Hello,

I coach the robot-games team at a technical college. We need a small walking humanoid robot, driven by servos, that can walk, step over low obstacles, crouch, and carry and throw a table-tennis ball (40 mm, 2.7 g). We want two a year. Students will run and mend them between rounds with hand tools, from a small box of spares.

Our motion software is written for 22 driven axes. How you share them out over the body is up to you. The class we enter allows a standing height of 600 mm with the arms down, a mass of 3 kg, and feet of at most 130 x 80 mm.

It should take steps of at least 50 mm and lift each foot 25 mm clear. In a crouch the hips should come down by at least 100 mm. The ball has to stay put while the robot walks, and then fly at least 0.4 m ahead.

The games are held indoors on dry, level floors. The robot must read markings on the floor, notice obstacles ahead, and know its heading and its tilt. Our chargers are for three-cell, 11.1 V lithium packs with balance leads, so please stay with those. We need 20 minutes of walking from a charge. A judge must be able to stop every drive with one switch, while the electronics stay awake so that we can see what went wrong.

On cost, think of a middle-priced machine. We'll pay for strength where the robot needs it, but there is no money for tooling that only two robots a year would use. Processes and suppliers are your choice.

Kind regards,
The team coach

**Design reasoning**

**What one leg has to hold**

I plan with 2.4 kg, the estimated sum of the links; the first mass budget was 2.1 kg. The hardest moment is standing on one leg. The free leg (about 0.64 kg) hangs 92 mm from the loaded hip, and pelvis, trunk and arms (about 1.13 kg) 46 mm from it. (0.64 x 0.092 + 1.13 x 0.046) x 9.81 gives 1.1 N m of hip roll. To bring the weight over one ankle the legs lean 19°, which carries the free leg some 36 mm further out and adds 0.2 N m. The hip must therefore hold about 1.3 N m in every step.

**Sharing out 22 axes**

Each leg gets seven: hip yaw, roll and pitch, two knees, ankle pitch and roll. The waist gets pitch and yaw, and each arm shoulder pitch, shoulder roll and elbow. That makes 14 + 2 + 6 = 22. The head is fixed.

One knee a leg would free two axes for the arms. The crouch decides against it. With 76 mm links and 36 mm between two knees, 75° in each lowers the hip from 188 to 75 mm above the ankle, a drop of 113 mm. A single knee in a leg of that length would have to fold 133° for the same drop, and its axis would stand 86 mm off the load line (94 x sin 66°) instead of 73.

**Two strengths in one case**

Custom drives make no sense for two robots a year, so all 22 are bought serial-bus servos in one 44 x 31 x 31 mm case. The twelve at hip roll, hip pitch, knees and ankles are the strong kind: 1.2 N m rated, 2.5 peak, 220°/s. The other ten give 0.6 and 1.5 N m, and turn at 350°/s without load.

One kind throughout would simplify the spares, but neither will do. The light one can't hold a hip. The strong one is too slow to throw with the arm alone: with shoulder and elbow turning together, the ball's centre, 172 and 103 mm from their axes, leaves at 1.68 m/s with the fast servos and at 1.05 with the strong ones. From 0.56 m up it falls for 0.34 s, so it lands 0.57 or 0.36 m ahead, at no-load speed.

The waist carries about 0.78 kg, less than 80 mm above its pitch axis with the arms down. Leaning 45° forward then takes at most 0.78 x 9.81 x 0.080 x 0.71 = 0.43 N m.

**Crossed axes at hip and ankle**

Stacking roll and pitch servos with a fork between them would put the axes about 41 mm apart at each end of the leg. Instead the pitch servo stands in front and the roll servo behind it, tied by two side plates, so that their axes cross. A turned pilot between the cases keeps the roll output in line with the axle in front.

**How the hinges are carried**

A servo's output shouldn't carry a leg by itself. Thirteen hinges have the output horn on one side of a fork and an acetal bush on the other. The four roll hinges at hip and ankle span both servos, so their far side runs on a 684 ball bearing, which slides on a shoulder screw and leaves the fork's width free.

The three yaw joints have no far side. A 30 mm acetal ring, 1.7 mm thick, runs on a 0.3 mm steel shim; with the 2 mm plate behind it, it fills the 4 mm between case and fork. The ring takes the push, but the horn still takes a pull: 1.3 N m over 15 mm is 87 N, less 17 N of weight. Shoulder pitch hangs on its horn alone, as an arm weighs under 0.2 kg.

**A frame without tooling**

At two a year, moulds and dies are out. The frame is 5052-H32 aluminium sheet, laser-cut and folded, with an inside radius of one thickness at every bend. Bearing bores are reamed after folding, because bends don't place holes well enough. Forks and leg links are 2 mm, covers and flat plates mostly 1.5.

The hip fork settles the 2 mm. Between the yaw ring and the roll horn its web is a strip 30 mm wide, twisted by the roll torque. At 2.5 N m that is 3 x 2500 / (30 x 2²) = 63 MPa. In 1.5 mm sheet it would be 111 MPa, about where this alloy yields in shear.

The waist servo hangs between the two yaw servos, so one folded pelvis plate joins all three. Standing it on their roof would let the hips come closer, but raise the trunk by 25 mm.

Bushes, rings, pilots and axle seats are turned. The head is printed ABS, roof down, so that it needs no support.

**Feet, ball and senses**

The soles are milled ABS with a rubber pad, 72 x 114 mm. The toe lies 56 mm ahead of the ankle, so bringing all the weight onto it takes 2.4 x 9.81 x 0.056 = 1.3 N m, already over the ankle's rating. A foot at the size limit would offer support that the ankle can't use for long.

The right foot has two boards that read the floor through windows in the sole. The left has a three-beam distance sensor at its toe. Tilt is measured on the logic board in the trunk. The compass sits under the head's roof, away from the motors, on brass standoffs.

The ball rests in a 32 mm hole in a laminate plate, which holds a 40 mm ball up to a slope of 53° (sin⁻¹ 16/20). The other hand is a fixed claw.

**Power and leads**

All servos stalled draw 22 x 1.4 = 31 A. One 800 mAh pack gives 16 A, so there are two, one strapped outside each shank where the weight sits low. Ideal diodes keep either from charging the other. The switch on the back opens the servo supply, and the logic stays on.

A leg's seven servos draw 9.8 A at stall, through one 10 A feeder to a hub board behind the pelvis. From there no lead feeds more than two servos. Leads pass the joints in loops, and the long ones down the legs are tied at pelvis and thigh, so that movement doesn't pull on their plugs.

**Building and mending**

Trunk, pelvis and legs are built apart. The inside of a fork is 39 mm, against 38.6 over horn, spigot and boss, so a servo slides in 1.4 mm to one side and is then pushed onto its spigot. The bush goes in before the horn screws, to line up the fork. An arm or knee servo comes out the same way; at hip and ankle the whole two-servo block comes out and is then taken apart. The servos inside the body take longer: the three in the trunk need the head, chest plate and front plate off first, and the hip yaw servos need both legs off and the angle that closes the pelvis from below.

**Check against the brief**

- 22 axes: met.
- Height: met, 510 of 600 mm upright to the top of the head's knob.
- Mass: to be weighed; the estimate is 2.4 kg.
- Feet: met, 114 x 72 mm within 130 x 80.
- Steps: the gait is planned for 60 mm long and, as the legs lean, 30 x cos 19° = 28.4 mm high; balance is to be tested. The hip fork's twist lowers the free foot's outer edge, 189 mm from the loaded hip, by 189 x sin 1.4° = 4.6 mm. That leaves 23.8 mm, short of the 25 asked, so the lift must be planned higher.
- Crouch: met, 113 mm against 100. With half the weight on each leg, a knee holds at most 1.2 x 9.81 x 0.073 = 0.86 N m, within its rating. The controller must stop at 75° in each knee, before the hip and ankle blocks meet.
- Ball: carrying and throwing are to be tested. 0.57 m is the no-load figure.
- Sensing: fitted; range and accuracy are to be tested.
- 11.1 V packs with balance leads: met.
- 20 minutes: to be tested. 1.6 Ah at an estimated 3 A gives 32.
- Stop switch: met. There are no brakes, so the robot slumps.
- Hand tools: met for exchanging servos; the time is to be tested. The box of spares has yet to be listed, with both kinds of servo.
- Two a year without special tooling: met. Cost: not costed; servos, sheet and turned parts must be priced first.

The weak spots are at the hip, and they stay open. Its 1.3 N m is above the 1.2 N m rating in every step, and rules out a long pose on one leg; the motor's heating in walking has to be worked out. The sway uses 19 of the 20° of inward roll. Closer hips, with the waist servo above the yaw servos, would ease both. The fork's web twists about 1.4° under that load, over its free 39 mm; 2.5 mm sheet would halve that. The yaw horn's pull of about 70 N goes into the servo's own bearings: its maker must confirm that they bear it, or the fork needs a bearing against pull. I would test these first. The leads and plugs are also exposed if the robot falls, and need guards that aren't in the model yet.

design.py (build123d, millimetres) builds the pieces and their assembly, and ends with product, the parts list, where each made piece names the folder of its shop programs. Part 1 of 3:

FILE: design.py
"""A 22-axis competition humanoid of bus servos and folded brackets. It faces -y; its left is +x."""

import math
from collections import defaultdict

from build123d import *


SIDES = {"left": 1, "right": -1}
X, Y, Z = Vector(1, 0, 0), Vector(0, 1, 0), Vector(0, 0, 1)
UP, DOWN = (Align.CENTER, Align.CENTER, Align.MIN), (Align.CENTER, Align.CENTER, Align.MAX)

# Sheet and fasteners; every fold has an inside radius of one thickness
T = 1.5
FRAME_T = 2  # pelvis, forks, leg and knee links, claw
FACE_T = 1
CORNER = 2
M2, M25, M3 = 2, 2.5, 3
M2_CLEAR, M25_CLEAR, M3_CLEAR = 2.2, 2.7, 3.2
M2_WIDE = 2.6  # where two folds place a hole
LOW_HEAD = 0.8  # of the M2 screws that a fork passes over
M3_NECK = (2.3, 1.5)  # thread undercut: diameter, width
PITCH = {M2: 0.4, M25: 0.45, M3: 0.5}

# Bus servo: the output points to +z, the tail to +x
CASE = 31
HALF = CASE / 2
NOSE, TAIL, NOSE_R, TAIL_R = 13, 31, 8, 3
SEAMS = (-9.5, 5.5)
HORN_D, HORN_T, HORN_PCD, SHAFT_D = 22, 3.6, 16, 8
HORN_Z = HALF + 4
BOSS_D, BOSS_Z, SEAT_DEPTH = 12, HALF + 2.4, 2
IDLER_D = 8
SPIGOT_H, SPIGOT_PLAY, SPIGOT_LEAD = 1.2, 0.03, 0.3  # each horn's pilot in the reamed bore of its link
SPIGOT_D = IDLER_D - SPIGOT_PLAY
CASE_SCREWS, CASE_WELL, CASE_WELL_DEPTH = [(s, side * w) for s, w in ((-8.5, 10.5), (27.5, 12)) for side in (-1, 1)], 3.4, 1.2
GRID, PAIR = 8, 2.5
NEAR, MID, FAR = 8, 18, 24  # rows of M2 inserts, from the shaft toward the tail
LAST = MID + GRID
INSERT_DEPTH, M3_DEPTH = 5.5, 6.5
SOCKET_Z, LEG_SOCKET_Z = 3.5, 10  # the knee servo's corner swings up between the leg servo's two plugs
PLUG_W, PLUG_T, PLUG_IN, PLUG_OUT = 9.5, 3.8, 5, 1.5  # three-pin angled plug, 2.5 mm pitch
PLUG_GRIP = 0.01  # a side
SIDE_HOLES = [(s, w) for s in (NEAR, FAR) for w in (-GRID, -PAIR, PAIR, GRID)]
FACE_HOLES = [(s, w) for s in (MID, LAST) for w in (-GRID, GRID)]
# The two servos share case and horn. Torque in N m, rated and peak, and speed in degrees a second
SERVO_RATING = {"rated": 0.6, "peak": 1.5, "speed": 350}
LEG_SERVO_RATING = {"rated": 1.2, "peak": 2.5, "speed": 220}  # it stalls at 3; its driver's limit is set to 2.5, which a run-down pack still gives
VOLTS, STALL_AMPS = 11.1, 1.4  # of either
HORN_HOLES = [(HORN_PCD / 2 * math.cos(math.radians(a)), HORN_PCD / 2 * math.sin(math.radians(a))) for a in range(45, 360, 90)]

# Forks and idlers
FORK_IN, FORK_W, FORK_LEG = 2 * HORN_Z, 22, 23.5
FORK_REACH = FORK_LEG + FRAME_T
SHOULDER_LEG, SHOULDER_EYE = 27.5, (19.5, 3)
APRON_W, APRON_LOW = 34, 13
EAR = FORK_W / 2
ROLL_FORK_W, HIP_LEG, ANKLE_LEG = 24, 30.5, 21.5
BUSH_PLAY, BUSH_END, BUSH_FLANGE_D, BUSH_FLANGE_T = 0.08, 0.4, 11, 1.2
BUSH_LEAD, RING_LEAD, IDLER_LEAD = 0.3, 0.3, 0.4
BUSH_L = HORN_Z + FRAME_T + BUSH_END - BOSS_Z + SEAT_DEPTH
SLIDE_OFF = SPIGOT_H + 0.2  # a servo slides into its fork so far off its place, and is then pushed onto the spigot
BEARING_BORE, BEARING_D, BEARING_W = 4, 9, 4  # ball bearing 684
IDLER_HORN_T, IDLER_GAP, IDLER_BORE, IDLER_RELIEF = 5, 2, 5, (7, 0.3)  # the bearing slides on its axle and takes up the fork's width
AXLE_L, AXLE_PLAY, AXLE_THREAD, AXLE_HEAD = 12, 0.02, 7, (7, 3)  # shoulder screw 4 x 12, M3
AXLE_FLANGE_D, AXLE_FLANGE_T, AXLE_SPIGOT_H, AXLE_SEAT_PRESS = 12, 1.6, 1.4, 0.02  # its steel seat
AXLE_SOCKET, AXLE_SOCKET_LEAD, AXLE_SEAT_HOLE = 2, 0.3, 3.1
PILOT_H, PILOT_STUD, PILOT_KEY, PILOT_KEY_DEPTH = 3, 5, 2.5, 1.5  # for a 2.5 hexagon key
PILOT_KEY_PLAY, PILOT_DRILL, PILOT_DRILL_DEPTH = 0.05, 2.55, 1.8  # leaves room for the broach's chips
BEARING_PRESS = 0.01  # seat N7
INNER_RING_D = 5.6
SHIM_T, SHIM_PLAY = 0.3, 0.1  # DIN 988 22 x 30, bore D12; picked from 0.1 to 0.5 so that the thrust ring keeps 0 to 0.05 of end play
RING_D, RING_PLAY, RING_H = 30, 0.4, HORN_Z - HALF - FRAME_T - SHIM_T
THRUST_BORE, THRUST_W = HORN_D + 0.6, CASE - 0.4  # of the plates that back the rings
ROLL_Y = 34.6
ROLL_FRONT, ROLL_BACK = -(HALF + T + AXLE_FLANGE_T + IDLER_GAP + IDLER_HORN_T), ROLL_Y + HORN_Z

# Legs
HIP_X, THIGH, KNEE, SHANK = 46, 76, 36, 76
LINK_ROOT, LINK_FOLD_END, LINK_BACK = 13, 32, 12
KNEE_WEB = 18
PACK_T, PACK_W, PACK_H, PACK_R = 17, 40, 48, 3
PACK_TOP, PACK_PAD_T, PACK_PAD_W, PACK_PAD_H = 14, 4, 26, 43  # the foam covers the screw heads
HOLDER_GAP, HOLDER_LIP = 2, 16
HOLDER_HOLES = [(-6, 19), (6, 19)]
STRAP_W, STRAP_T, STRAP_UP = 25, 1, 5

# Feet
PAD_T, SOLE_W, SOLE_L, LEDGE_H, SOLE_H = 1, 72, 114, 4.5, 9
TOE_H, TOE_L = 2.5, 8
DECK_W, DECK_L, DECK_PITCH = 62, 72, 5
FOOT_OUT, FOOT_BACK = 12.5, 1
POCKET_W, POCKET_L, POCKET_FLOOR, CUTTER_R = 58, 52, 2.5, 3
WINDOW_X, WINDOW_Y, WINDOW_L, WINDOW_W = 16, 49.5, 21, 9
CHANNEL_X, CHANNEL_W = 9, 9
DECK_SLOT_X, DECK_SLOT_L, DECK_SLOT_W = 26.5, 40, 3.5
DECK_HOLES = [(i * 27, j * 31) for i in (-1, 1) for j in (-1, 1)]
ANKLE_HOLES = [(x, y + FOOT_BACK) for x in (-7.5, 7.5) for y in (-15, 20)]
SENSOR_Y, RANGER_SCREW_X = 41, 27
RANGER_L, RANGER_W, RANGER_H, RANGER_LENS = 48, 9, 6, 16
RANGER_SOCKET_Z = 2.3
BOARD_T = 1.6
FOOT_BOARD_L, FOOT_BOARD_W = 54, 19
FOOT_BOARD_Y = DECK_L / 2 + 0.3 + FOOT_BOARD_W / 2
ANKLE_Z = PAD_T + SOLE_H + T + FRAME_T + ANKLE_LEG
HIP_Z = ANKLE_Z + SHANK + KNEE + THIGH

# Pelvis, from the hip point up
YAW_Z = HIP_LEG + FRAME_T + HORN_Z
WAIST_Z = 75
PELVIS_LOW, PELVIS_ARCH, PELVIS_BAR, PELVIS_TOP = 39, 43, 66, 83
PELVIS_WINDOW = (18, 27, 48.5, 56.5)
BACK_X, BACK_TOP, BACK_SHOULDER, BACK_DEPTH = 28, 71, 63, 35
HUB_W, HUB_H, HUB_X, HUB_GAP = 29, 34, 15, 6
HUB_Z = WAIST_Z - (NEAR + FAR) / 2
HUB_HOLES = [(GRID - HUB_X, -GRID), (GRID - HUB_X, GRID), (9.5, 0)]  # from the board's middle, x outward

# Trunk, from the waist's yaw horn up
SHOULDER_X, SHOULDER_Z, TRUNK_TOP = 53, 67, 89
TRUNK_LOW, TRUNK_FOOT = 1, 30
TRUNK_FLANK = 35  # degrees from upright, behind the chest plate
STACK_Z, STACK_W, STACK_H = 63, 58, 46
STACK_HOLES = [(i * 25.5, j * 19.5) for i in (-1, 1) for j in (-1, 1)]
STACK_BACK, STACK_GAP = 3, 5
BACK_WINDOW, FRONT_WAY, COVER_WINDOW = (43, 42), (37, 38), (34, 22)
SWITCH_AT = (-23, 22)
CHEST_GAP, CHEST_X, CHEST_FOOT, CHEST_LOW, CHEST_TAB = 6, 69, 39, 4, 8
CHEST_Y = -(HALF + T + CHEST_GAP)
CHEST_HOLES = [(side * (SHOULDER_X + PAIR), SHOULDER_Z - NEAR) for side in (-1, 1)]
COVER_HOLES = [(side * (SHOULDER_X - GRID), SHOULDER_Z - NEAR) for side in (-1, 1)]
COVER_LOW, COVER_BACK_X, COVER_OPEN = 54, 52, 32

# Head
HEAD_W, HEAD_D, HEAD_H, HEAD_Y, HEAD_WALL, HEAD_ROOF = 54, 42, 81, -2, 1.6, 2
HEAD_POSTS = [(i * 23, y) for i in (-1, 1) for y in (-15, 10)]
HEAD_POST_D, HEAD_PILOT, HEAD_PILOT_DEPTH = 6, 1.7, 8
FACE_LOW, FACE_HIGH, FACE_V_W, FACE_V_H = 11, 62, 26, 12
CAP_W, CAP_D, CAP_Y, CAP_GAP = 54, 22, 19, 5
CAP_POSTS = [(-14, 14), (14, 14)]
KNOB_D, KNOB_H, KNOB_R, KNOB_CONE, KNOB_NECK, KNOB_STUD = 13, 9, 3, 2.5, 5, 4
COMPASS_W, COMPASS_L, COMPASS_DROP = 35, 32, 10
COMPASS_Y, COMPASS_PLUG_Y = 1.5, 12
HEAD_WAY_W, HEAD_WAY_H = 14, 12

# Arms
ARM_BRACKET_W, ARM_BRACKET_REACH, BRACKET_START = 27, 45, 13.5
UPPER_ARM = ARM_BRACKET_REACH + T + FORK_REACH
WRIST_REACH, WRIST_WINDOW = 39, (6, 10)
CLAW_ROOT, CLAW_TIP, CLAW_EYE = 42, 102, (80, 20, 28)
HAND_RISE, HAND_END, HAND_CHEEK = 3, 37, 12
THROW_T, THROW_W, THROW_END = 2, 34, 80
BALL_D, BALL_AT, SEAT_BORE, SEAT_W, SEAT_START = 40, 96, 32, 40, 65
BALL_KG = 0.0027
SEAT_HOLES = [(70, -GRID), (70, GRID), (76.5, -11), (76.5, 11)]

# Connectors on the boards: width, depth, height with the plug in, and places
BUS_HEADER = (10, 3.8, 8)  # JST EH
FEED_HEADER, FEED_PITCH, FEED_HOLE = (11.8, 8.5, 16.5), 3.96, 1.7  # JST VH
INLET_HEADER, INLET_PITCH, INLET_HOLE = (10.2, 5.2, 18), 5, 1.8  # XT30
PH_PITCH, PH_DEPTH, PH_HEIGHT = 2, 4.5, 8  # JST PH
FOOT_HEADER = (8, 6, 2.9)  # JST SH, side entry
LINK_PINS, LINK_PITCH, LINK_H, LINK_AT = 4, 2.54, 1.5, (0, 19.5)
BUS_AT = {"left shoulder": (10.5, -8.5), "right shoulder": (-10.5, -8.5), "left arm": (22, -8.5), "right arm": (-22, -8.5), "waist": (0, -20)}
FEED_AT = {side: (s * 14.6, -18.2) for side, s in SIDES.items()}
POWER_AT = {side: (s * 22, 9) for side, s in SIDES.items()}
SWITCH_HEADER_AT = (-17, 19)
HUB_FEED_AT = (GRID - HUB_X, 0)
HUB_BUS_AT = [(8, y) for y in (-13.5, -5.5, 5.5, 13.5)]
SENSOR_AT = {"left foot": (-12, -16), "right foot": (12, -16), "compass": (12, 15)}
FOOT_HEADER_AT = [(side * CHANNEL_X, FOOT_BOARD_W / 2 - 4.5) for side in (-1, 1)]

# Leads: a flat lead's size is its thickness; each has slack left at the ends of its joints' ranges
BUS_D, SENSOR_D, SIGNAL_D, CORE_GAP = 1.3, 2.4, 1.2, 0.1
POWER_D, FEEDER_D = 2.3, 3  # silicone wire, 18 AWG from the packs and 16 AWG to the hubs
POWER_BEND, FEEDER_BEND, FEEDER_SLANT = 7.5, 9, 50  # radii out of their plugs; at this slant a feeder's cores close up
PACK_PLUG, FUSE_HOLDER, TRUNK_PLUG, BALANCE_PLUG = (6.5, 4, 22), (9, 14, 16), (8.3, 20, 20), (12.3, 4.1, 7.5)
PACK_LEAD_Y, FUSE_Y, FUSE_Z = 10, -3, -40
BALANCE_Y, BALANCE_AT = 14.5, (32, -14.5, -6)
PACK_WAY = {  # the plug on the shank, and the way on from it
    "left": (((41, -8, -2), (1, 1, 5)), [(50, 4, 38), (44.5, 21, 58.5), (34, 24, 38.5), (28, 7, 41)]),
    "right": (((-48, 6, 42), (-1, 0, 1)), [(67, 21, 66), (52, 40, 62), (38, 29, 42), (28, 6, 44)])}
SHELF_W, SHELF_L, SHELF_Y, SHELF_Z = 24, 11, 16, 87  # the green plug's bracket on the left hip
CLIP, CLIP_WAY, CLIP_BASE = (8, 8, 4), (5, 2.4), 1
TRUNK_CLIPS = {"left": (16, 12), "right": (-8, 12)}  # for the feet's leads
FOOT_CLIP_Y = -21

# Cable ties 2.5 x 100: each goes round a bar of sheet as wide as its leads, and squeezes them onto it
TIE_W, TIE_T, TIE_LOCK, TIE_BITE = 2.5, 1, (5, 4.7, 3.6), 0.15
TIE_SLOT_W, TIE_SLOT_L, TIE_BAR_MIN, TIE_INSET = 2, 3.5, 3.5, 4.5
TIES = {  # the sheet's thickness, the cores side by side, and how many layers of them
    "Feeder tie": (T, [FEEDER_D] * 3, 1), "Hub tie": (FRAME_T, [FEEDER_D] * 3, 1), "Supply tie": (T, [POWER_D] * 2, 2), "Bracket tie": (T, [POWER_D] * 4, 1),
    "Hip tie": (FRAME_T, [BUS_D, POWER_D, POWER_D, SENSOR_D, BUS_D], 1), "Thigh tie": (FRAME_T, [BUS_D, SENSOR_D, BUS_D], 1), "Shank tie": (T, [BUS_D, SENSOR_D], 1), "Ankle tie": (T, [BUS_D], 1)}
TIE_BAR = {name: max(sum(cores), TIE_BAR_MIN) for name, (_, cores, _) in TIES.items()}
FEEDER_TIE_UP, SUPPLY_TIE_UP = 20, 28  # along the trunk's flank
HIP_TIE_X, HIP_TIE_Y, PLUG_TIE_X, BRACKET_TIE_Z = 51, 38, 58, 66
FINGER_X, FINGER_Y, FINGER_W, HUB_TIE_Z = 38, 46, 8, 49.5  # the hub ties' fingers
SHANK_TIE_Z, ANKLE_TIE_Y, ANKLE_TIE_Z = -25, 53, 20

# Stop switch on the back
ROCKER_SWITCH_L = 21  # rim length, in front of the panel
ROCKER_SWITCH_W = 15  # rim width
ROCKER_SWITCH_RIM = 2  # rim thickness
ROCKER_SWITCH_CUT_L = 19.2  # cut-out length
ROCKER_SWITCH_CUT_W = 13  # cut-out width
ROCKER_SWITCH_PANEL_MIN = 0.8  # thinnest panel
ROCKER_SWITCH_PANEL_MAX = 2.5  # thickest panel
ROCKER_SWITCH_DEPTH = 12.5  # body depth behind the panel's front, without the tabs
ROCKER_SWITCH_TILT = 10  # tilt of the rocker to either side
ROCKER_SWITCH_TAB_W = 4.8  # width of the push-on tabs
ROCKER_SWITCH_TAB_L = 7.5  # length of the tabs
ROCKER_SWITCH_TABS = [[0, 0], [7, 0]]  # tabs' places, x and y

POSE = defaultdict(float, {
    "right hip yaw": 5, "waist pitch": -14, "waist yaw": -4,
    "left shoulder pitch": 3, "left shoulder roll": 175, "left elbow": 37,
    "right shoulder pitch": -58, "right shoulder roll": 2, "right elbow": -58})
SWAY, TOE_OUT, CARRY = 19, 10, 30  # of the legs, to bring the weight over one ankle; of the lifted foot; of the left elbow, back, while it walks
STEP, LIFT, CROUCH = 60, 30, 10  # in mm
RANGES = {  # each axis alone; the controller keeps the legs apart, and ends a squat at 75 in each knee, before the hip and ankle blocks meet
    "hip yaw": (-40, 50), "hip roll": (-20, 40), "hip pitch": (-100, 30), "upper knee": (0, 85), "lower knee": (0, 85),
    "ankle pitch": (-77, 30), "ankle roll": (-20, 30), "waist pitch": (-30, 45), "waist yaw": (-90, 90),
    "shoulder pitch": (-150, 150), "shoulder roll": (0, 180), "elbow": (-90, 90)}


def outline(*corners):
    """A polygon of corners (x, y) or (x, y, radius)."""
    with BuildSketch() as shape:
        points = [c[:2] for c in corners]
        clockwise = sum((b[0] - a[0]) * (b[1] + a[1]) for a, b in zip(points, points[1:] + points[:1])) > 0
        Polygon(*(points[::-1] if clockwise else points), align=None)
        for x, y, radius in (c for c in corners if len(c) == 3):
            fillet(shape.vertices().sort_by_distance((x, y, 0))[0], radius)
    return shape.sketch


def symmetric(*corners):
    """An outline from the corners of its +x half."""
    return outline(*corners, *[(-c[0], *c[1:]) for c in reversed(corners) if c[0]])


def holes(points, diameter=M2_CLEAR):
    with BuildSketch() as shape:
        with Locations(*points):
            Circle(diameter / 2)
    return shape.sketch


def horn_pattern(*centres):
    """Every cheek takes a horn or an idler bush: a reamed bore and four screw holes."""
    with BuildSketch() as shape:
        with Locations(*centres):
            Circle(IDLER_D / 2)
            with Locations(*HORN_HOLES):
                Circle(M2_CLEAR / 2)
    return shape.sketch


def fold(path, t=T):
    """The section of a sheet whose inner face follows path, turning left at each corner."""
    ways = [(Vector(*b) - Vector(*a)).normalized() for a, b in zip(path, path[1:])]
    outs = [Vector(w.Y, -w.X) * t for w in ways]
    shifts = [outs[0], *(a + b for a, b in zip(outs, outs[1:])), outs[-1]]
    outer = [(x + s.X, y + s.Y) for (x, y), s in zip(path, shifts)]
    return outline(path[0], *[(*p, t) for p in path[1:-1]], path[-1], outer[-1], *[(*p, 2 * t) for p in outer[-2:0:-1]], outer[0])


def tongue(width, length):
    """A cheek that is round about the origin and runs length along y."""
    with BuildSketch() as shape:
        Circle(width / 2)
        with Locations((0, length / 2)):
            Rectangle(width, abs(length))
    return shape.sketch


def belt(*discs):
    """The outline that is drawn tight round discs (x, y, radius), which follow each other clockwise."""
    discs, spans = [(Vector(x, y), radius) for x, y, radius in discs], []
    with BuildSketch() as shape:
        with BuildLine():
            for (a, p), (b, q) in zip(discs, discs[1:] + discs[:1]):
                out = (b - a).normalized().rotate(Axis.Z, math.degrees(math.acos((p - q) / (b - a).length)))
                spans.append(Line(a + out * p, b + out * q))
            for before, after in zip(spans, spans[1:] + spans[:1]):
                if (after @ 0 - before @ 1).length > 0.001:
                    TangentArc(before @ 1, after @ 0, tangent=before % 1)
        make_face()
    return shape.sketch


def tie_slots(name, sides=(-1, 1)):
    """The slots beside a tie's bar; the leads run along y."""
    with BuildSketch() as shape:
        with Locations(*[(side * (TIE_BAR[name] + TIE_SLOT_W) / 2, 0) for side in sides]):
            RectangleRounded(TIE_SLOT_W, TIE_SLOT_L, 0.4)
    return shape.sketch


def tied_cores(name):
    """Each core in a tie: across the bar, above it, and its diameter."""
    _, cores, layers = TIES[name]
    return [(sum(cores[:k]) + (d - sum(cores)) / 2, (layer + 0.5) * d, d) for layer in range(layers) for k, d in enumerate(cores)]


def swapped(points):
    return [(b, a) for a, b in points]


# Bought pieces

def make_servo_case(socket_z=SOCKET_Z):
    with BuildPart() as case:
        extrude(outline((-NOSE, -HALF, NOSE_R), (TAIL, -HALF, TAIL_R), (TAIL, HALF, TAIL_R), (-NOSE, HALF, NOSE_R)), amount=HALF, both=True)
        chamfer(case.faces().filter_by(Axis.Z).edges(), 0.8)
        for z in SEAMS:  # gear cover, middle body and bottom cover
            with BuildSketch(Plane.XY.offset(z)):
                with Locations((TAIL, 0)):
                    Rectangle(4 * TAIL, 2 * CASE)
                add(outline((0.3 - NOSE, 0.3 - HALF, NOSE_R), (TAIL - 0.3, 0.3 - HALF, TAIL_R), (TAIL - 0.3, HALF - 0.3, TAIL_R), (0.3 - NOSE, HALF - 0.3, NOSE_R)), mode=Mode.SUBTRACT)
            extrude(amount=-0.4, mode=Mode.SUBTRACT)
        Cylinder(BOSS_D / 2, BOSS_Z, align=DOWN)
        with Locations((0, 0, -BOSS_Z)):
            Cylinder(IDLER_D / 2, SEAT_DEPTH, align=UP, mode=Mode.SUBTRACT)
            Cylinder(M3 / 2, SEAT_DEPTH + M3_DEPTH, align=UP, mode=Mode.SUBTRACT)
        with Locations((0, 0, HALF)):
            Cylinder(SHAFT_D / 2 + 0.03, 8, align=DOWN, mode=Mode.SUBTRACT)
        for side in (-1, 1):
            extrude(Plane.XY.offset(side * HALF) * holes(FACE_HOLES, M2), amount=-side * INSERT_DEPTH, mode=Mode.SUBTRACT)
            extrude(Plane.XZ.offset(side * HALF) * holes(SIDE_HOLES, M2), amount=-side * INSERT_DEPTH, mode=Mode.SUBTRACT)
            extrude(Plane.XZ.offset(side * HALF) * holes([(0, 0)], M3), amount=-side * M3_DEPTH, mode=Mode.SUBTRACT)  # cross axis
            extrude(Plane.XY.offset(side * HALF) * holes(CASE_SCREWS, CASE_WELL), amount=-side * CASE_WELL_DEPTH, mode=Mode.SUBTRACT)
            with BuildSketch(Plane.XY.offset(side * (HALF - CASE_WELL_DEPTH))):  # the case screws' heads in their wells
                with Locations(*CASE_SCREWS):
                    Circle(CASE_WELL / 2 - 0.3)
                    Rectangle(1.8, 0.4, mode=Mode.SUBTRACT)
                    Rectangle(0.4, 1.8, mode=Mode.SUBTRACT)
            extrude(amount=side * (CASE_WELL_DEPTH - 0.2))
        with BuildSketch(Plane.YZ.offset(TAIL)):  # two keyed bus sockets
            with Locations((0, -socket_z), (0, socket_z)):
                add(plug_section(-PLUG_GRIP))
        extrude(amount=-PLUG_IN, mode=Mode.SUBTRACT)
    return case.part


def make_leg_servo_case():
    return make_servo_case(LEG_SOCKET_Z)


def plug_section(play=0):
    w, t = PLUG_W / 2 + play, PLUG_T / 2 + play
    return symmetric((w, -t), (w, t - 1), (w - 1, t))


def make_servo_horn():
    with BuildPart() as horn:
        with Locations((0, 0, HORN_Z)):
            Cylinder(HORN_D / 2, HORN_T, align=DOWN)
            chamfer(horn.edges().group_by(Axis.Z)[-1], 0.4)
            Cylinder(SHAFT_D / 2, HORN_Z - HALF + 8, align=DOWN)
            Cylinder(SPIGOT_D / 2, SPIGOT_H, align=UP)
            chamfer(horn.edges().group_by(Axis.Z)[-1], SPIGOT_LEAD)
        with Locations((0, 0, HORN_Z + SPIGOT_H - 2)):  # head of the M3 centre screw
            Cylinder(3.2, 2, align=UP, mode=Mode.SUBTRACT)
            Cone(2.8, 2, 1.8, align=UP)
        with Locations((HORN_D / 2, 0, HORN_Z)):  # zero mark, toward the tail in the middle of the travel
            Box(1.2, 0.8, HORN_T, align=DOWN, mode=Mode.SUBTRACT)
        extrude(Plane.XY.offset(HORN_Z) * holes(HORN_HOLES, M2), amount=-HORN_T, mode=Mode.SUBTRACT)
    return horn.part


def make_bus_plug():
    with BuildPart() as plug:
        extrude(Plane.XY.offset(-PLUG_IN) * plug_section(), amount=PLUG_IN + PLUG_OUT)
    return plug.part


def make_pan_screw(d, length, head_d, head_h):
    with BuildPart() as screw:
        with BuildSketch(Plane.XZ):
            Polygon((0, -length), (0.38 * d, -length), (d / 2, 0.12 * d - length), (d / 2, 0), (head_d / 2, 0), (head_d / 2, 0.45 * head_h), (0.3 * head_d, head_h), (0, head_h), align=None)
        revolve(axis=Axis.Z)
        with BuildSketch(Plane.XY.offset(head_h)):
            Rectangle(0.5 * head_d, 0.12 * head_d)
            Rectangle(0.12 * head_d, 0.5 * head_d)
        extrude(amount=-0.55 * head_h, mode=Mode.SUBTRACT)
    return screw.part


def make_button_screw(length):
    with BuildPart() as screw:
        with BuildSketch(Plane.XZ):
            Polygon((0, -length), (1.15, -length), (M3 / 2, 0.35 - length), (M3 / 2, 0), (2.85, 0), (2.85, 0.25), (2.3, 1), (1.3, 1.65), (0, 1.65), align=None)
        revolve(axis=Axis.Z)
        with BuildSketch(Plane.XY.offset(1.65)):
            RegularPolygon(1, 6, major_radius=False)
        extrude(amount=-1.1, mode=Mode.SUBTRACT)
    return screw.part


def make_shoulder_screw():
    """The origin is the face that its shoulder seats on."""
    with BuildPart() as screw:
        with Locations((0, 0, AXLE_L)):
            Cylinder(AXLE_HEAD[0] / 2, AXLE_HEAD[1], align=UP)
        chamfer(screw.edges().group_by(Axis.Z)[-1], 0.3)
        with BuildSketch(Plane.XY.offset(AXLE_L + AXLE_HEAD[1])):
            RegularPolygon(1, 6, major_radius=False)
        extrude(amount=-AXLE_HEAD[1] / 2, mode=Mode.SUBTRACT)
        Cylinder((BEARING_BORE - AXLE_PLAY) / 2, AXLE_L, align=UP)
        Cylinder(M3_NECK[0] / 2, M3_NECK[1], align=DOWN)
        with Locations((0, 0, -M3_NECK[1])):
            Cylinder(M3 / 2, AXLE_THREAD - M3_NECK[1], align=DOWN)
        chamfer(screw.edges().group_by(Axis.Z)[0], 0.3)
    return screw.part


def make_nut(d):
    with BuildPart() as nut:
        with BuildSketch():
            RegularPolygon(d, 6, major_radius=False)
            Circle(d / 2, mode=Mode.SUBTRACT)
        extrude(amount=0.8 * d)
    return nut.part


def make_ring(bore, outside, height):
    """Washers, spacers and bearing rings."""
    with BuildPart() as ring:
        Cylinder(outside / 2, height, align=UP)
        Cylinder(bore / 2, height, align=UP, mode=Mode.SUBTRACT)
    return ring.part


def make_standoff(d, length, stud=0):
    with BuildPart() as standoff:
        with BuildSketch():
            RegularPolygon(d, 6, major_radius=False)
        extrude(amount=length)
        if stud:
            Cylinder(d / 2, stud, align=DOWN)
        with Locations((0, 0, length)):
            Cylinder(d / 2, standoff_depth(length, stud), align=DOWN, mode=Mode.SUBTRACT)
    return standoff.part


def standoff_depth(length, stud):
    return length - 1.5 if stud else length


def make_block(width, depth, height, edge=0.4):
    """Plugged connectors."""
    with BuildPart() as block:
        Box(width, depth, height, align=UP)
        chamfer(block.edges().group_by(Axis.Z)[-1], edge)
    return block.part


def make_pack():
    with BuildPart() as pack:
        Box(PACK_T, PACK_W, PACK_H, align=UP)
        fillet(pack.edges(), PACK_R)
    return pack.part


def make_strap():
    """Hook-and-loop strap, drawn tight round pack, pad and holder; the origin is the pack's."""
    back, front, w = -(PACK_T / 2 + PACK_PAD_T + T), PACK_T / 2, PACK_W / 2
    with BuildPart() as strap:
        with BuildSketch(Plane.XY.offset(STRAP_UP)):
            add(outline((back - STRAP_T, -w - STRAP_T, STRAP_T), (front + STRAP_T, -w - STRAP_T, PACK_R + STRAP_T), (front + STRAP_T, w + STRAP_T, PACK_R + STRAP_T), (back - STRAP_T, w + STRAP_T, STRAP_T)))
            add(outline((back, -w), (front, -w, PACK_R), (front, w, PACK_R), (back, w)), mode=Mode.SUBTRACT)
        extrude(amount=STRAP_W)
    return strap.part


def make_tie(inside, lock=1):
    """Drawn tight round the outline inside, and cut short. The origin is on the bar's face; the lock lies over it, or under it (-1)."""
    box = inside.bounding_box()
    with BuildPart() as tie:
        with BuildSketch(Plane.XZ):
            add(offset(inside, amount=TIE_T, mode=Mode.PRIVATE))
            add(inside, mode=Mode.SUBTRACT)
        extrude(amount=TIE_W / 2, both=True)
        with Locations((0, 0, (box.max.Y if lock > 0 else box.min.Y) + lock * (TIE_LOCK[2] / 2 + TIE_T / 4))):
            Box(*TIE_LOCK[:2], TIE_LOCK[2] - TIE_T / 2)
    return tie.part


def make_lead_tie(name, lock=1):
    """The strap spans a core that lies between two as thick or thicker."""
    (t, cores, _), w = TIES[name], TIE_BAR[name] / 2
    top = zip(tied_cores(name)[-len(cores):], [0, *cores], [*cores[1:], 0])
    wrapped = [(x, y - TIE_BITE, d / 2) for (x, y, d), before, after in top if d > min(before, after)]
    return make_tie(belt((w, 0, 0), (w, -t, 0), (-w, -t, 0), (-w, 0, 0), *wrapped), lock)


def make_cable_tie():
    """Round the fuse holder and the thigh's cheek, from its front edge to its slot."""
    top, w, edge = FUSE_HOLDER[0], FUSE_HOLDER[1] / 2, -LINK_BACK - FUSE_Y
    return make_tie(outline((edge, -FRAME_T), (w, -FRAME_T), (w, top), (-w, top), (edge, 0)))


def make_plug_tie():
    """Round the packs' half of the green plug and its shelf; the other half pulls out."""
    return make_tie(symmetric((TRUNK_PLUG[1] / 2, -T), (TRUNK_PLUG[1] / 2, TRUNK_PLUG[0])), -1)


def make_cable_clip():
    """Self-adhesive; the lead runs along y and slips in under the tongue."""
    with BuildPart() as clip:
        Box(*CLIP, align=UP)
        with Locations((0, 0, CLIP_BASE)):
            Box(CLIP_WAY[0], CLIP[1], CLIP_WAY[1], align=UP, mode=Mode.SUBTRACT)
        with Locations((CLIP[0] / 2, 0, CLIP_BASE)):
            Box(*CLIP[:2], CLIP_WAY[1] / 2, align=UP, mode=Mode.SUBTRACT)
    return clip.part


def make_ranger():
    with BuildPart() as ranger:
        Box(RANGER_L, RANGER_W, RANGER_H, align=UP)
        chamfer(ranger.edges().group_by(Axis.Z)[-1], 1)
        with BuildSketch():
            SlotCenterToCenter(2 * RANGER_SCREW_X, RANGER_W - 2)
            add(holes([(-RANGER_SCREW_X, 0), (RANGER_SCREW_X, 0)]), mode=Mode.SUBTRACT)
        extrude(amount=BOARD_T)
        extrude(Plane.XZ.offset(RANGER_W / 2) * holes([(i * RANGER_LENS, 2.7) for i in (-1, 0, 1)], 4), amount=0.8)
        with Locations((CHANNEL_X, (RANGER_W + FOOT_HEADER[1]) / 2, RANGER_SOCKET_Z)):  # JST SH socket with its plug, which passes the foot plate's slot
            Box(*FOOT_HEADER)
    return ranger.part


def make_compass():
    """Its parts look down; the origin is on the board's back."""
    with BuildPart() as compass:
        with BuildSketch():
            with Locations((0, COMPASS_Y)):
                RectangleRounded(COMPASS_W, COMPASS_L, 1)
            add(holes(CAP_POSTS, M25_CLEAR), mode=Mode.SUBTRACT)
        extrude(amount=-BOARD_T)
        with Locations((-7, -3, -BOARD_T)):
            Box(7.5, 18, 2.4, align=DOWN)
        with Locations((6, -8, -BOARD_T), (6, 0, -BOARD_T)):
            Box(5, 4, 1.6, align=DOWN)
        with Locations((0, COMPASS_PLUG_Y, -BOARD_T)):
            Box(10, PH_DEPTH, PH_HEIGHT, align=DOWN)
    return compass.part


def make_rocker_switch_housing():
    with BuildPart() as housing:
        with Locations((0, 0, ROCKER_SWITCH_RIM / 2)):
            Box(ROCKER_SWITCH_L, ROCKER_SWITCH_W, ROCKER_SWITCH_RIM)
        fillet(housing.edges().filter_by(Axis.Z), 1)
        chamfer(housing.faces().sort_by(Axis.Z)[-1].edges(), 0.5)
        with Locations((0, 0, -ROCKER_SWITCH_DEPTH / 2)):
            Box(ROCKER_SWITCH_CUT_L - 0.3, ROCKER_SWITCH_CUT_W - 0.3, ROCKER_SWITCH_DEPTH)
        with BuildSketch(Plane.XZ):  # snap wedges at both ends; their slopes take every panel thickness
            end = ROCKER_SWITCH_CUT_L / 2 - 0.2
            Polygon((end, -ROCKER_SWITCH_PANEL_MIN), (end + 0.75, -ROCKER_SWITCH_PANEL_MAX - 0.4), (end, -ROCKER_SWITCH_DEPTH * 0.65), align=None)
            mirror(about=Plane.YZ)
        extrude(amount=ROCKER_SWITCH_CUT_W * 0.22, both=True)
        with Locations((0, 0, -2.5 - ROCKER_SWITCH_L / 10)):  # well for the rocker
            Box(ROCKER_SWITCH_CUT_L - 2.3, ROCKER_SWITCH_CUT_W - 1.7, ROCKER_SWITCH_L, align=(Align.CENTER, Align.CENTER, Align.MIN), mode=Mode.SUBTRACT)
        with Locations(Location((0, 0, ROCKER_SWITCH_RIM / 2), (90, 0, 0))):
            Cylinder(0.65, ROCKER_SWITCH_CUT_W - 0.8, mode=Mode.SUBTRACT)  # the rocker's pivots snap in here
        with Locations(*[(x, y, -ROCKER_SWITCH_DEPTH - ROCKER_SWITCH_TAB_L / 2) for x, y in ROCKER_SWITCH_TABS]):
            Box(0.8, ROCKER_SWITCH_TAB_W, ROCKER_SWITCH_TAB_L)
        with Locations(*[Location((x, y, -ROCKER_SWITCH_DEPTH - ROCKER_SWITCH_TAB_L * 0.6), (0, 90, 0)) for x, y in ROCKER_SWITCH_TABS]):
            Cylinder(ROCKER_SWITCH_TAB_W / 7, 2, mode=Mode.SUBTRACT)
    return housing.part


def make_rocker_switch_rocker():
    r, slope = ROCKER_SWITCH_CUT_L / 2 - 1.3, math.tan(math.radians(ROCKER_SWITCH_TILT))
    top = ROCKER_SWITCH_RIM / 2 + 0.3  # height of the V's bottom above the pivot
    with BuildPart() as level:
        with BuildSketch(Plane.XZ):
            Circle(r)
            Polygon((0, top), (r, top + r * slope), (r, -2), (-r, -2), (-r, top + r * slope), align=None, mode=Mode.INTERSECT)
        extrude(amount=ROCKER_SWITCH_CUT_W / 2 - 1, both=True)
        with Locations(Location((0, 0, 0), (90, 0, 0))):
            Cylinder(0.6, ROCKER_SWITCH_CUT_W - 0.9)
        with BuildSketch(Plane(Location((0.55 * r, 0, top + 0.55 * r * slope), (0, -ROCKER_SWITCH_TILT, 0)))):
            Rectangle(r * 0.4, 0.6)  # I: on
        extrude(amount=-0.2, mode=Mode.SUBTRACT)
        with BuildSketch(Plane(Location((-0.55 * r, 0, top + 0.55 * r * slope), (0, ROCKER_SWITCH_TILT, 0)))):
            Circle(r * 0.2)  # O: off
            Circle(r * 0.2 - 0.5, mode=Mode.SUBTRACT)
        extrude(amount=-0.2, mode=Mode.SUBTRACT)
    with BuildPart() as rocker:
        with Locations(Location((0, 0, ROCKER_SWITCH_RIM / 2), (0, ROCKER_SWITCH_TILT, 0))):
            add(level.part)
    return rocker.part


def make_ball():
    with BuildPart() as ball:
        Sphere(BALL_D / 2)
    return ball.part


# Forks, idlers and legs

def make_elbow_fork(leg=FORK_LEG):
    """The hinge lies along x, the web below it."""
    with BuildPart() as fork:
        extrude(Plane.XZ * fold([(-HORN_Z, EAR), (-HORN_Z, -leg), (HORN_Z, -leg), (HORN_Z, EAR)], FRAME_T), amount=EAR, both=True)
        extrude(Plane.YZ * tongue(FORK_W, -leg - FRAME_T), amount=FORK_IN, both=True, mode=Mode.INTERSECT)
        extrude(Plane.YZ * horn_pattern((0, 0)), amount=FORK_IN, both=True, mode=Mode.SUBTRACT)
        extrude(Plane.XY.offset(-leg) * horn_pattern((0, 0)), amount=-FRAME_T, mode=Mode.SUBTRACT)
    return fork.part


def make_shoulder_fork():
    with BuildPart() as fork:
        add(make_elbow_fork(SHOULDER_LEG))
        extrude(Plane.YZ * holes([(0, -SHOULDER_EYE[0])], SHOULDER_EYE[1]), amount=FORK_IN, both=True, mode=Mode.SUBTRACT)
    return fork.part


def make_waist_fork():
    """Stands web up, with an apron folded over the front of the waist servo."""
    with BuildPart() as fork:
        add(make_elbow_fork(), rotation=(0, 180, 0))
        extrude(Plane.YZ * fold([(-EAR, FORK_LEG), (-HALF, FORK_LEG), (-HALF, APRON_LOW)], FRAME_T), amount=APRON_W / 2, both=True)
        fillet([e for e in fork.edges().filter_by(Axis.Y) if abs(e.center().Z - APRON_LOW) < 0.01], CORNER)
        with BuildSketch(Plane.XY.offset(FORK_LEG)):  # a lobe behind backs the thrust ring all round
            Circle(RING_D / 2)
            Rectangle(RING_D, RING_D, align=(Align.CENTER, Align.MIN), mode=Mode.INTERSECT)
            Rectangle(RING_D, FORK_W, mode=Mode.SUBTRACT)
        extrude(amount=FRAME_T)
    return fork.part


def make_hip_fork():
    """From the thrust ring back to the roll horn it is as wide as the ring, to carry the roll torque"""
    ear, wide = ROLL_FORK_W / 2, RING_D / 2
    with BuildPart() as fork:
        extrude(Plane.YZ * fold([(ROLL_BACK, -wide), (ROLL_BACK, HIP_LEG), (0, HIP_LEG)], FRAME_T), amount=wide, both=True)
        extrude(Plane.XZ * tongue(RING_D, HIP_LEG + FRAME_T), amount=2 * ROLL_BACK, both=True, mode=Mode.INTERSECT)
        with BuildPart():
            extrude(Plane.YZ * fold([(0, HIP_LEG), (ROLL_FRONT, HIP_LEG), (ROLL_FRONT, -ear)], FRAME_T), amount=ear, both=True)
            extrude(Plane.XZ * tongue(ROLL_FORK_W, HIP_LEG + FRAME_T), amount=2 * ROLL_BACK, both=True, mode=Mode.INTERSECT)
        extrude(Plane.XY.offset(HIP_LEG) * holes([(0, 0)], RING_D), amount=FRAME_T)
        extrude(Plane.XZ * horn_pattern((0, 0)), amount=2 * ROLL_BACK, both=True, mode=Mode.SUBTRACT)
        extrude(Plane.XY.offset(HIP_LEG) * horn_pattern((0, 0)), amount=FRAME_T, mode=Mode.SUBTRACT)
    return fork.part


def make_ankle_fork():
    ear = ROLL_FORK_W / 2
    with BuildPart() as fork:
        extrude(Plane.YZ * fold([(ROLL_FRONT, ear), (ROLL_FRONT, -ANKLE_LEG), (ROLL_BACK, -ANKLE_LEG), (ROLL_BACK, ear)], FRAME_T), amount=ear, both=True)
        extrude(Plane.XZ * tongue(ROLL_FORK_W, -ANKLE_LEG - FRAME_T), amount=2 * ROLL_BACK, both=True, mode=Mode.INTERSECT)
        extrude(Plane.XZ * horn_pattern((0, 0)), amount=2 * ROLL_BACK, both=True, mode=Mode.SUBTRACT)
        extrude(Plane.XY.offset(-ANKLE_LEG) * holes(ANKLE_HOLES), amount=-FRAME_T, mode=Mode.SUBTRACT)
    return fork.part


TIE_HOLES = [(-GRID, MID), (GRID, LAST), (ROLL_Y - GRID, NEAR), (ROLL_Y + GRID, FAR)]


def make_tie_plate():
    """Joins the pitch servo to the roll servo behind it: x runs back, y toward the knee."""
    with BuildPart() as plate:
        with BuildSketch():
            add(outline((-12, BRACKET_START, CORNER), (14, BRACKET_START, 4), (ROLL_Y - 12, NEAR - 4, CORNER), (ROLL_Y + 12, NEAR - 4, CORNER), (ROLL_Y + 12, LAST + 4, CORNER), (-12, LAST + 4, CORNER)))
            with Locations((ANKLE_TIE_Y + TIE_SLOT_L / 2, ANKLE_TIE_Z)):  # a lug with a head, for the ankle's cable tie
                Rectangle(GRID + TIE_SLOT_L, TIE_BAR["Ankle tie"], align=(Align.MAX, Align.CENTER))
                RectangleRounded(2, TIE_BAR["Ankle tie"] + 3, 0.8, align=(Align.MIN, Align.CENTER))
            add(holes(TIE_HOLES), mode=Mode.SUBTRACT)
        extrude(amount=T)
    return plate.part


IDLER_BRACKET_HOLES = [(-PAIR, FAR), (PAIR, FAR)]


def make_idler_bracket():
    """Lies on the pitch servo's front and holds the axle seat in a reamed bore: y runs toward the knee."""
    with BuildPart() as bracket:
        with BuildSketch():
            add(symmetric((HALF - 1, -IDLER_D, 6), (HALF - 1, TAIL - 2, CORNER)))
            add(holes(IDLER_BRACKET_HOLES), mode=Mode.SUBTRACT)
            Circle(IDLER_D / 2, mode=Mode.SUBTRACT)
        extrude(amount=T)
    return bracket.part


def make_axle_seat():
    """The shoulder screw stands in its socket, so that the shoulder bears the bending, and is drawn onto its floor."""
    with BuildPart() as seat:
        Cylinder(AXLE_FLANGE_D / 2, AXLE_FLANGE_T, align=UP)
        Cylinder((IDLER_D + AXLE_SEAT_PRESS) / 2, AXLE_SPIGOT_H, align=DOWN)
        chamfer(seat.edges().group_by(Axis.Z)[0], SPIGOT_LEAD)
        with Locations((0, 0, AXLE_FLANGE_T)):
            Cylinder(BEARING_BORE / 2, AXLE_SOCKET, align=DOWN, mode=Mode.SUBTRACT)
            Cylinder(AXLE_SEAT_HOLE / 2, AXLE_FLANGE_T + AXLE_SPIGOT_H, align=DOWN, mode=Mode.SUBTRACT)
        chamfer(seat.edges().group_by(Axis.Z)[-1], AXLE_SOCKET_LEAD)
    return seat.part


def make_idler_horn():
    with BuildPart() as horn:
        Cylinder(HORN_D / 2, IDLER_HORN_T, align=UP)
        Cylinder((BEARING_D - BEARING_PRESS) / 2, BEARING_W, align=UP, mode=Mode.SUBTRACT)
        chamfer(horn.faces().sort_by(Axis.Z)[0].edges() + horn.faces().sort_by(Axis.Z)[-1].outer_wire().edges(), IDLER_LEAD)
        with Locations((0, 0, IDLER_HORN_T)):
            Cylinder(SPIGOT_D / 2, SPIGOT_H, align=UP)
        chamfer(horn.edges().group_by(Axis.Z)[-1], SPIGOT_LEAD)
        Cylinder(IDLER_RELIEF[0] / 2, BEARING_W + IDLER_RELIEF[1], align=UP, mode=Mode.SUBTRACT)  # clears the inner ring
        Cylinder(IDLER_BORE / 2, IDLER_HORN_T + SPIGOT_H, align=UP, mode=Mode.SUBTRACT)
        extrude(holes(HORN_HOLES, M2), amount=IDLER_HORN_T, mode=Mode.SUBTRACT)  # M2 through
    return horn.part


def make_block_pilot():
    """Screws into the pitch servo's back and enters the roll servo's idler seat, so that roll horn and axle lie in line."""
    with BuildPart() as pilot:
        Cylinder(SPIGOT_D / 2, PILOT_H, align=UP)
        chamfer(pilot.edges().group_by(Axis.Z)[-1], SPIGOT_LEAD)
        Cylinder(M3_NECK[0] / 2, M3_NECK[1], align=DOWN)
        with Locations((0, 0, -M3_NECK[1])):
            Cylinder(M3 / 2, PILOT_STUD - M3_NECK[1], align=DOWN)  # M3
        with Locations((0, 0, PILOT_H)):
            Cylinder(PILOT_DRILL / 2, PILOT_DRILL_DEPTH, align=DOWN, mode=Mode.SUBTRACT)
        with BuildSketch(Plane.XY.offset(PILOT_H)):
            RegularPolygon((PILOT_KEY + PILOT_KEY_PLAY) / 2, 6, major_radius=False)
        extrude(amount=-PILOT_KEY_DEPTH, mode=Mode.SUBTRACT)
    return pilot.part


def make_idler_bush():
    with BuildPart() as bush:
        Cylinder((IDLER_D - BUSH_PLAY) / 2, BUSH_L, align=UP)
        chamfer(bush.edges().group_by(Axis.Z)[0], BUSH_LEAD)
        with Locations((0, 0, BUSH_L)):
            Cylinder(BUSH_FLANGE_D / 2, BUSH_FLANGE_T, align=UP)
        Cylinder(M3_CLEAR / 2, BUSH_L + BUSH_FLANGE_T, align=UP, mode=Mode.SUBTRACT)
    return bush.part


def make_thrust_plate():
    """Lies under the waist's yaw servo and backs shim and thrust ring all round: x runs toward the tail."""
    with BuildPart() as plate:
        with BuildSketch():
            add(outline((0, -THRUST_W / 2), (MID, -GRID - 4), (LAST + 4, -GRID - 4, CORNER), (LAST + 4, GRID + 4, CORNER), (MID, GRID + 4), (0, THRUST_W / 2)))
            Circle(THRUST_W / 2)
            Circle(THRUST_BORE / 2, mode=Mode.SUBTRACT)
            add(holes(FACE_HOLES), mode=Mode.SUBTRACT)
        extrude(amount=FRAME_T)
    return plate.part


def make_thrust_ring():
    """Turns with the fork and runs, greased, on the steel shim."""
    with BuildPart() as ring:
        Cylinder(RING_D / 2, RING_H, align=UP)
        Cylinder((HORN_D + RING_PLAY) / 2, RING_H, align=UP, mode=Mode.SUBTRACT)
        chamfer(ring.edges().group_by(Axis.Z)[-1], RING_LEAD)
    return ring.part


LINK_BRIGHT = [(-PAIR, NEAR), (PAIR, NEAR)]
LINK_BLACK = [(-GRID, FAR), (GRID, FAR)]


def make_leg_link():
    """Thigh and shank: the web lies on the knee servo's front, the cheeks reach up to the hip's or ankle's pitch axis."""
    fold_end, holder_end, leads_start = -LINK_BACK, FUSE_Y + FUSE_HOLDER[1] / 2, LINK_BACK - TIE_BAR["Thigh tie"]
    with BuildPart() as link:
        extrude(Plane.XY.offset(LINK_ROOT) * fold([(-HORN_Z, fold_end), (-HORN_Z, -HALF), (HORN_Z, -HALF), (HORN_Z, fold_end)], FRAME_T), amount=LINK_FOLD_END - LINK_ROOT)
        extrude(Plane.XZ.offset(HALF) * symmetric((HALF, 2, 3), (HALF, LINK_ROOT)), amount=FRAME_T)
        for start in (HORN_Z, -HORN_Z - FRAME_T):
            with BuildSketch(Plane.YZ.offset(start)):
                add(outline((fold_end, LINK_ROOT), (LINK_BACK, LINK_ROOT, 4), (LINK_BACK, LINK_FOLD_END), (EAR, THIGH), (-EAR, THIGH), (fold_end, LINK_FOLD_END)))
                with Locations((0, THIGH)):
                    Circle(EAR)
                add(horn_pattern((0, THIGH)), mode=Mode.SUBTRACT)
                add(holes(HOLDER_HOLES), mode=Mode.SUBTRACT)
                with Locations(((holder_end + leads_start) / 2, THIGH + FUSE_Z)):  # one slot for the fuse holder's tie and the leads'
                    RectangleRounded(leads_start - holder_end, TIE_SLOT_L, 0.4, mode=Mode.SUBTRACT)
            extrude(amount=FRAME_T)
        extrude(Plane.XZ.offset(HALF) * holes(LINK_BRIGHT + LINK_BLACK), amount=FRAME_T, mode=Mode.SUBTRACT)
    return link.part


def make_knee_link():
    """Joins the horns of the two knee servos; the origin is midway between them."""
    fold_end, w = -EAR, KNEE_WEB / 2
    with BuildPart() as link:
        extrude(fold([(-HORN_Z, fold_end), (-HORN_Z, -HALF), (HORN_Z, -HALF), (HORN_Z, fold_end)], FRAME_T), amount=w, both=True)
        for start in (HORN_Z, -HORN_Z - FRAME_T):
            with BuildSketch(Plane.YZ.offset(start)):
                SlotCenterToCenter(KNEE, FORK_W, rotation=90)
                add(horn_pattern((0, -KNEE / 2), (0, KNEE / 2)), mode=Mode.SUBTRACT)
            extrude(amount=FRAME_T)
    return link.part

def make_pack_holder():
    """The origin lies under the pack, on the back's inner face."""
    screws_z = PACK_TOP + PACK_H - HOLDER_HOLES[0][1]
    with BuildPart() as holder:
        extrude(Plane.XZ * fold([(0, PACK_H), (0, 0), (HOLDER_LIP, 0)]), amount=PACK_W / 2, both=True)
        fillet(holder.edges().filter_by(Axis.X).group_by(Axis.Z)[-1], 6)
        fillet(holder.edges().filter_by(Axis.Z).group_by(Axis.X)[-1], CORNER)
        with BuildSketch(Plane.YZ):
            add(holes([(y, screws_z) for y, _ in HOLDER_HOLES]))
            for side in (-1, 1):  # the shank's tie takes the rear slot
                with Locations((side * (PACK_W - TIE_BAR["Shank tie"]) / 2, PACK_TOP + PACK_H + SHANK_TIE_Z)):
                    add(tie_slots("Shank tie", [-side]))
        extrude(amount=-T, mode=Mode.SUBTRACT)
    return holder.part


def make_pack_pad():
    with BuildPart() as pad:
        with BuildSketch():
            RectangleRounded(PACK_PAD_W, PACK_PAD_H, CORNER)
        extrude(amount=PACK_PAD_T)
    return pad.part


# Feet

def sole_outline():
    with BuildSketch() as shape:
        RectangleRounded(SOLE_W, SOLE_L, CORNER)
        with GridLocations(2 * WINDOW_X, 2 * WINDOW_Y, 2, 2):
            RectangleRounded(WINDOW_L, WINDOW_W, CUTTER_R - 0.5, mode=Mode.SUBTRACT)
    return shape.sketch


SENSOR_HOLES = [(x, end * SENSOR_Y) for x in (-RANGER_SCREW_X, 0, RANGER_SCREW_X) for end in (-1, 1)]


def make_sole():
    with BuildPart() as sole:
        extrude(sole_outline(), amount=LEDGE_H)
        with BuildSketch(Plane.XY.offset(LEDGE_H)):
            RectangleRounded(DECK_W, DECK_L, CORNER)
            with GridLocations(2 * CHANNEL_X, 0, 2, 1):  # ways for the sensors' leads
                Rectangle(CHANNEL_W, SOLE_L, mode=Mode.SUBTRACT)
        extrude(amount=SOLE_H - LEDGE_H)
        with BuildSketch(Plane.XY.offset(POCKET_FLOOR)):
            RectangleRounded(POCKET_W, POCKET_L, CUTTER_R + 0.5)
        extrude(amount=SOLE_H, mode=Mode.SUBTRACT)
        with Locations((0, -SOLE_L / 2, TOE_H), (0, SOLE_L / 2, TOE_H)):  # thin toe and heel
            Box(SOLE_W, 2 * TOE_L, SOLE_H, align=UP, mode=Mode.SUBTRACT)
        extrude(holes(DECK_HOLES + SENSOR_HOLES, M2), amount=SOLE_H, mode=Mode.SUBTRACT)  # M2 through
    return sole.part


def make_sole_pad():
    with BuildPart() as pad:
        extrude(sole_outline(), amount=PAD_T)
    return pad.part


def make_foot_plate():
    with BuildPart() as plate:
        with BuildSketch():
            RectangleRounded(DECK_W, DECK_L, CORNER)
            with GridLocations(DECK_PITCH, DECK_PITCH, 9, 13):
                Circle(M2_CLEAR / 2, mode=Mode.SUBTRACT)
            with GridLocations(2 * DECK_SLOT_X, 0, 2, 1):
                SlotOverall(DECK_SLOT_L, DECK_SLOT_W, rotation=90, mode=Mode.SUBTRACT)
            add(holes(DECK_HOLES), mode=Mode.SUBTRACT)
        extrude(amount=T)
    return plate.part


FOOT_BOARD_HOLE = (0, FOOT_BOARD_Y - SENSOR_Y)


def make_foot_board():
    with BuildPart() as board:
        with BuildSketch():
            RectangleRounded(FOOT_BOARD_L, FOOT_BOARD_W, CORNER)
            add(holes([FOOT_BOARD_HOLE]), mode=Mode.SUBTRACT)
        extrude(amount=BOARD_T)
    return board.part


# Pelvis and trunk

PELVIS_BRIGHT = [(-PAIR, WAIST_Z - FAR), (PAIR, WAIST_Z - FAR)]
PELVIS_BLACK = [(w, WAIST_Z - s) for w in (-GRID, GRID) for s in (NEAR, FAR)]
PELVIS_SIDE_HOLES = [(NEAR, YAW_Z + GRID), (FAR, YAW_Z - GRID)]


def make_pelvis():
    """A front plate for the waist servo, with a roof and an outer wall folded round each yaw servo."""
    t, inner, outer, roof = FRAME_T, HIP_X - HALF, HIP_X + HALF, YAW_Z + HALF
    wall_top, roof_end, depth = roof - 2 * t, outer - 2 * t, TAIL - 1
    x0, x1, z0, z1 = PELVIS_WINDOW
    with BuildPart() as pelvis:
        with BuildSketch(Plane.XZ.offset(HALF)):
            add(symmetric((inner, PELVIS_ARCH, t), (inner, PELVIS_LOW, 1), (outer - t, PELVIS_LOW), (outer - t, wall_top), (roof_end, wall_top), (roof_end, roof - t), (inner, roof - t), (inner, PELVIS_BAR - t), (HALF, PELVIS_BAR - t, t), (HALF, PELVIS_TOP, 3)))
            for side in (-1, 1):
                add(outline(*[(side * x, z, CORNER) for x, z in ((x0, z0), (x1, z0), (x1, z1), (x0, z1))]), mode=Mode.SUBTRACT)
            add(holes(PELVIS_BRIGHT + PELVIS_BLACK), mode=Mode.SUBTRACT)
            add(holes([(0, WAIST_Z)], M3_CLEAR), mode=Mode.SUBTRACT)
        extrude(amount=t)
        with BuildPart() as wing:
            extrude(Plane.YZ.offset(inner) * fold([(depth, roof), (-HALF, roof), (-HALF, roof - 3 * t)], t), amount=roof_end - inner)
            extrude(Plane.XY.offset(PELVIS_LOW) * fold([(outer - 3 * t, -HALF), (outer, -HALF), (outer, depth)], t), amount=wall_top - PELVIS_LOW)
            fillet([e for e in wing.edges().group_by(Axis.Y)[-1] if e.length < 1.5 * t], CORNER)
            with BuildSketch(Plane.XY.offset(roof)):
                with Locations((HIP_X, 0)):
                    Circle(BOSS_D / 2 + 0.2)
                    add(holes(swapped(FACE_HOLES)))
            extrude(amount=t, mode=Mode.SUBTRACT)
            extrude(Plane.YZ.offset(outer) * holes(PELVIS_SIDE_HOLES, M2_WIDE), amount=t, mode=Mode.SUBTRACT)
            mirror(about=Plane.YZ)
    return pelvis.part


BACK_SCREWS = [(w, WAIST_Z - s) for w in (-PAIR, PAIR) for s in (NEAR, FAR)]
BACK_FLOOR_SCREWS = [(side * HIP_X + w, s) for side in (-1, 1) for s, w in FACE_HOLES]
HUB_POSTS = [(side * (HUB_X + x), HUB_Z + z) for side in (-1, 1) for x, z in HUB_HOLES]


def make_pelvis_back():
    """An angle from the waist servo's back to the undersides of both yaw servos; with the front plate it boxes the pelvis.
    Its floor goes round both horns and backs their thrust rings."""
    t, floor, end, rear = FRAME_T, YAW_Z - HALF, HIP_X + GRID + 4, HIP_TIE_Y + TIE_BAR["Hip tie"] / 2
    fold_end, relief_end, eye = HALF + 2 * t, HALF + 3 * t, HIP_X - BACK_X - t
    with BuildPart() as back:
        extrude(Plane.YZ * fold([(HALF + t, BACK_TOP), (HALF + t, floor), (fold_end + t, floor)], t), amount=BACK_X, both=True)
        extrude(Plane.XZ * symmetric((BACK_X, floor - t), (BACK_X, BACK_SHOULDER, CORNER), (HALF - 2, BACK_TOP, CORNER)), amount=-BACK_DEPTH, mode=Mode.INTERSECT)
        with BuildSketch(Plane.XY.offset(floor - t)):
            add(symmetric((BACK_X, fold_end), (BACK_X, relief_end, 0.9), (HIP_X - eye, relief_end, 0.9), (HIP_X - eye, 0), (HIP_X + eye, 0), (end, MID), (end, TAIL - 2, CORNER),
                          (HIP_TIE_X + TIE_INSET, rear, CORNER), (FINGER_X - FINGER_W / 2, rear), (BACK_X, BACK_DEPTH, CORNER)))
            for side in (-1, 1):
                with Locations((side * HIP_X, 0)):
                    Circle(eye)
                    Circle(THRUST_BORE / 2, mode=Mode.SUBTRACT)
                with Locations(Location((side * HIP_TIE_X, HIP_TIE_Y), 90)):
                    add(tie_slots("Hip tie", [-1]), mode=Mode.SUBTRACT)
            add(holes(BACK_FLOOR_SCREWS), mode=Mode.SUBTRACT)
        extrude(amount=t)
        extrude(Plane.XZ.offset(-HALF) * holes(BACK_SCREWS + HUB_POSTS, M2_WIDE), amount=-t, mode=Mode.SUBTRACT)
        with BuildPart() as finger:  # folded up, for the feeder's tie behind its hub
            extrude(Plane.YZ.offset(FINGER_X) * fold([(rear, floor), (FINGER_Y, floor), (FINGER_Y, HUB_TIE_Z + TIE_BAR["Hub tie"] / 2)], t), amount=FINGER_W / 2, both=True)
            fillet(finger.edges().filter_by(Axis.Y).group_by(Axis.Z)[-1], CORNER)
            with BuildSketch(Plane.XZ.offset(-FINGER_Y)):
                with Locations(Location((FINGER_X, HUB_TIE_Z), 90)):
                    add(tie_slots("Hub tie", [-1]))
            extrude(amount=-t, mode=Mode.SUBTRACT)
            mirror(about=Plane.YZ)
    return back.part


def make_plug_bracket():
    """Stands on the left hip's outer wall, under its two screws."""
    wall, front, rear = HIP_X + HALF + FRAME_T, SHELF_Y - SHELF_W / 2, SHELF_Y + SHELF_W / 2
    (_, upper), (_, lower) = PELVIS_SIDE_HOLES
    with BuildPart() as bracket:
        extrude(Plane.XZ.offset(-SHELF_Y) * fold([(wall, lower - 4), (wall, SHELF_Z - T), (wall - SHELF_L, SHELF_Z - T)]), amount=SHELF_W / 2, both=True)
        extrude(Plane.YZ * outline((front, SHELF_Z), (front, upper - 2, 4), (rear - 6, lower - 4, 4), (rear, lower - 4, CORNER), (rear, SHELF_Z)), amount=wall + T, mode=Mode.INTERSECT)
        fillet(bracket.edges().filter_by(Axis.Z).group_by(Axis.X)[0], CORNER)
        with Locations(*[(PLUG_TIE_X, y, SHELF_Z) for y in (front, rear)]):  # notches for the plug's tie
            Box(TIE_SLOT_L, SHELF_W - TRUNK_PLUG[1], T, align=DOWN, mode=Mode.SUBTRACT)
        with BuildSketch(Plane.YZ.offset(wall)):
            add(holes(PELVIS_SIDE_HOLES))
            with Locations((SHELF_Y, BRACKET_TIE_Z)):
                add(tie_slots("Bracket tie"))
        extrude(amount=T, mode=Mode.SUBTRACT)
    return bracket.part


def make_hub_board():
    """Shares one leg's feeder out among its four bus leads."""
    with BuildPart() as board:
        with BuildSketch():
            RectangleRounded(HUB_W, HUB_H, CORNER)
            add(holes(HUB_HOLES), mode=Mode.SUBTRACT)
            with Locations(HUB_FEED_AT), GridLocations(FEED_PITCH, 0, 3, 1):
                Circle(FEED_HOLE / 2, mode=Mode.SUBTRACT)
        extrude(amount=BOARD_T)
    return board.part


SHOULDER_SCREWS = [(side * (SHOULDER_X + w), SHOULDER_Z - FAR) for side in (-1, 1) for w in (-GRID, GRID)]
WAIST_SCREWS = [(s, HORN_Z + w) for s in (NEAR, FAR) for w in (-GRID, GRID)]


def flank(s, up):
    """A tie's place in a trunk plate, so far up its flank: x runs along the flank."""
    at = Vector(TRUNK_FOOT, TRUNK_LOW) + Vector(-TIE_INSET, up).rotate(Axis.Z, -TRUNK_FLANK)
    return Location((s * at.X, at.Y), 90 - s * TRUNK_FLANK)


def trunk_outline(*top):
    edge, under, last = SHOULDER_X + HALF - 1, SHOULDER_Z - TAIL, SHOULDER_Z - NEAR + 5
    with BuildSketch() as shape:
        add(symmetric((TRUNK_FOOT, TRUNK_LOW, CORNER), (TRUNK_FOOT + (under - TRUNK_LOW) * math.tan(math.radians(TRUNK_FLANK)), under, CORNER), (edge, under, CORNER), (edge, last, CORNER), *top))
        add(holes(SHOULDER_SCREWS + WAIST_SCREWS), mode=Mode.SUBTRACT)
    return shape.sketch


def make_trunk_front():
    with BuildPart() as plate:
        with BuildSketch():
            add(trunk_outline((FRONT_WAY[0], SHOULDER_Z - NEAR + 5, CORNER), (*FRONT_WAY, 4)))  # the boards come out through the middle
            add(holes(CHEST_HOLES), mode=Mode.SUBTRACT)
            with Locations(*[flank(s, FEEDER_TIE_UP) for s in SIDES.values()]):
                add(tie_slots("Feeder tie"), mode=Mode.SUBTRACT)
        extrude(amount=T)
    return plate.part
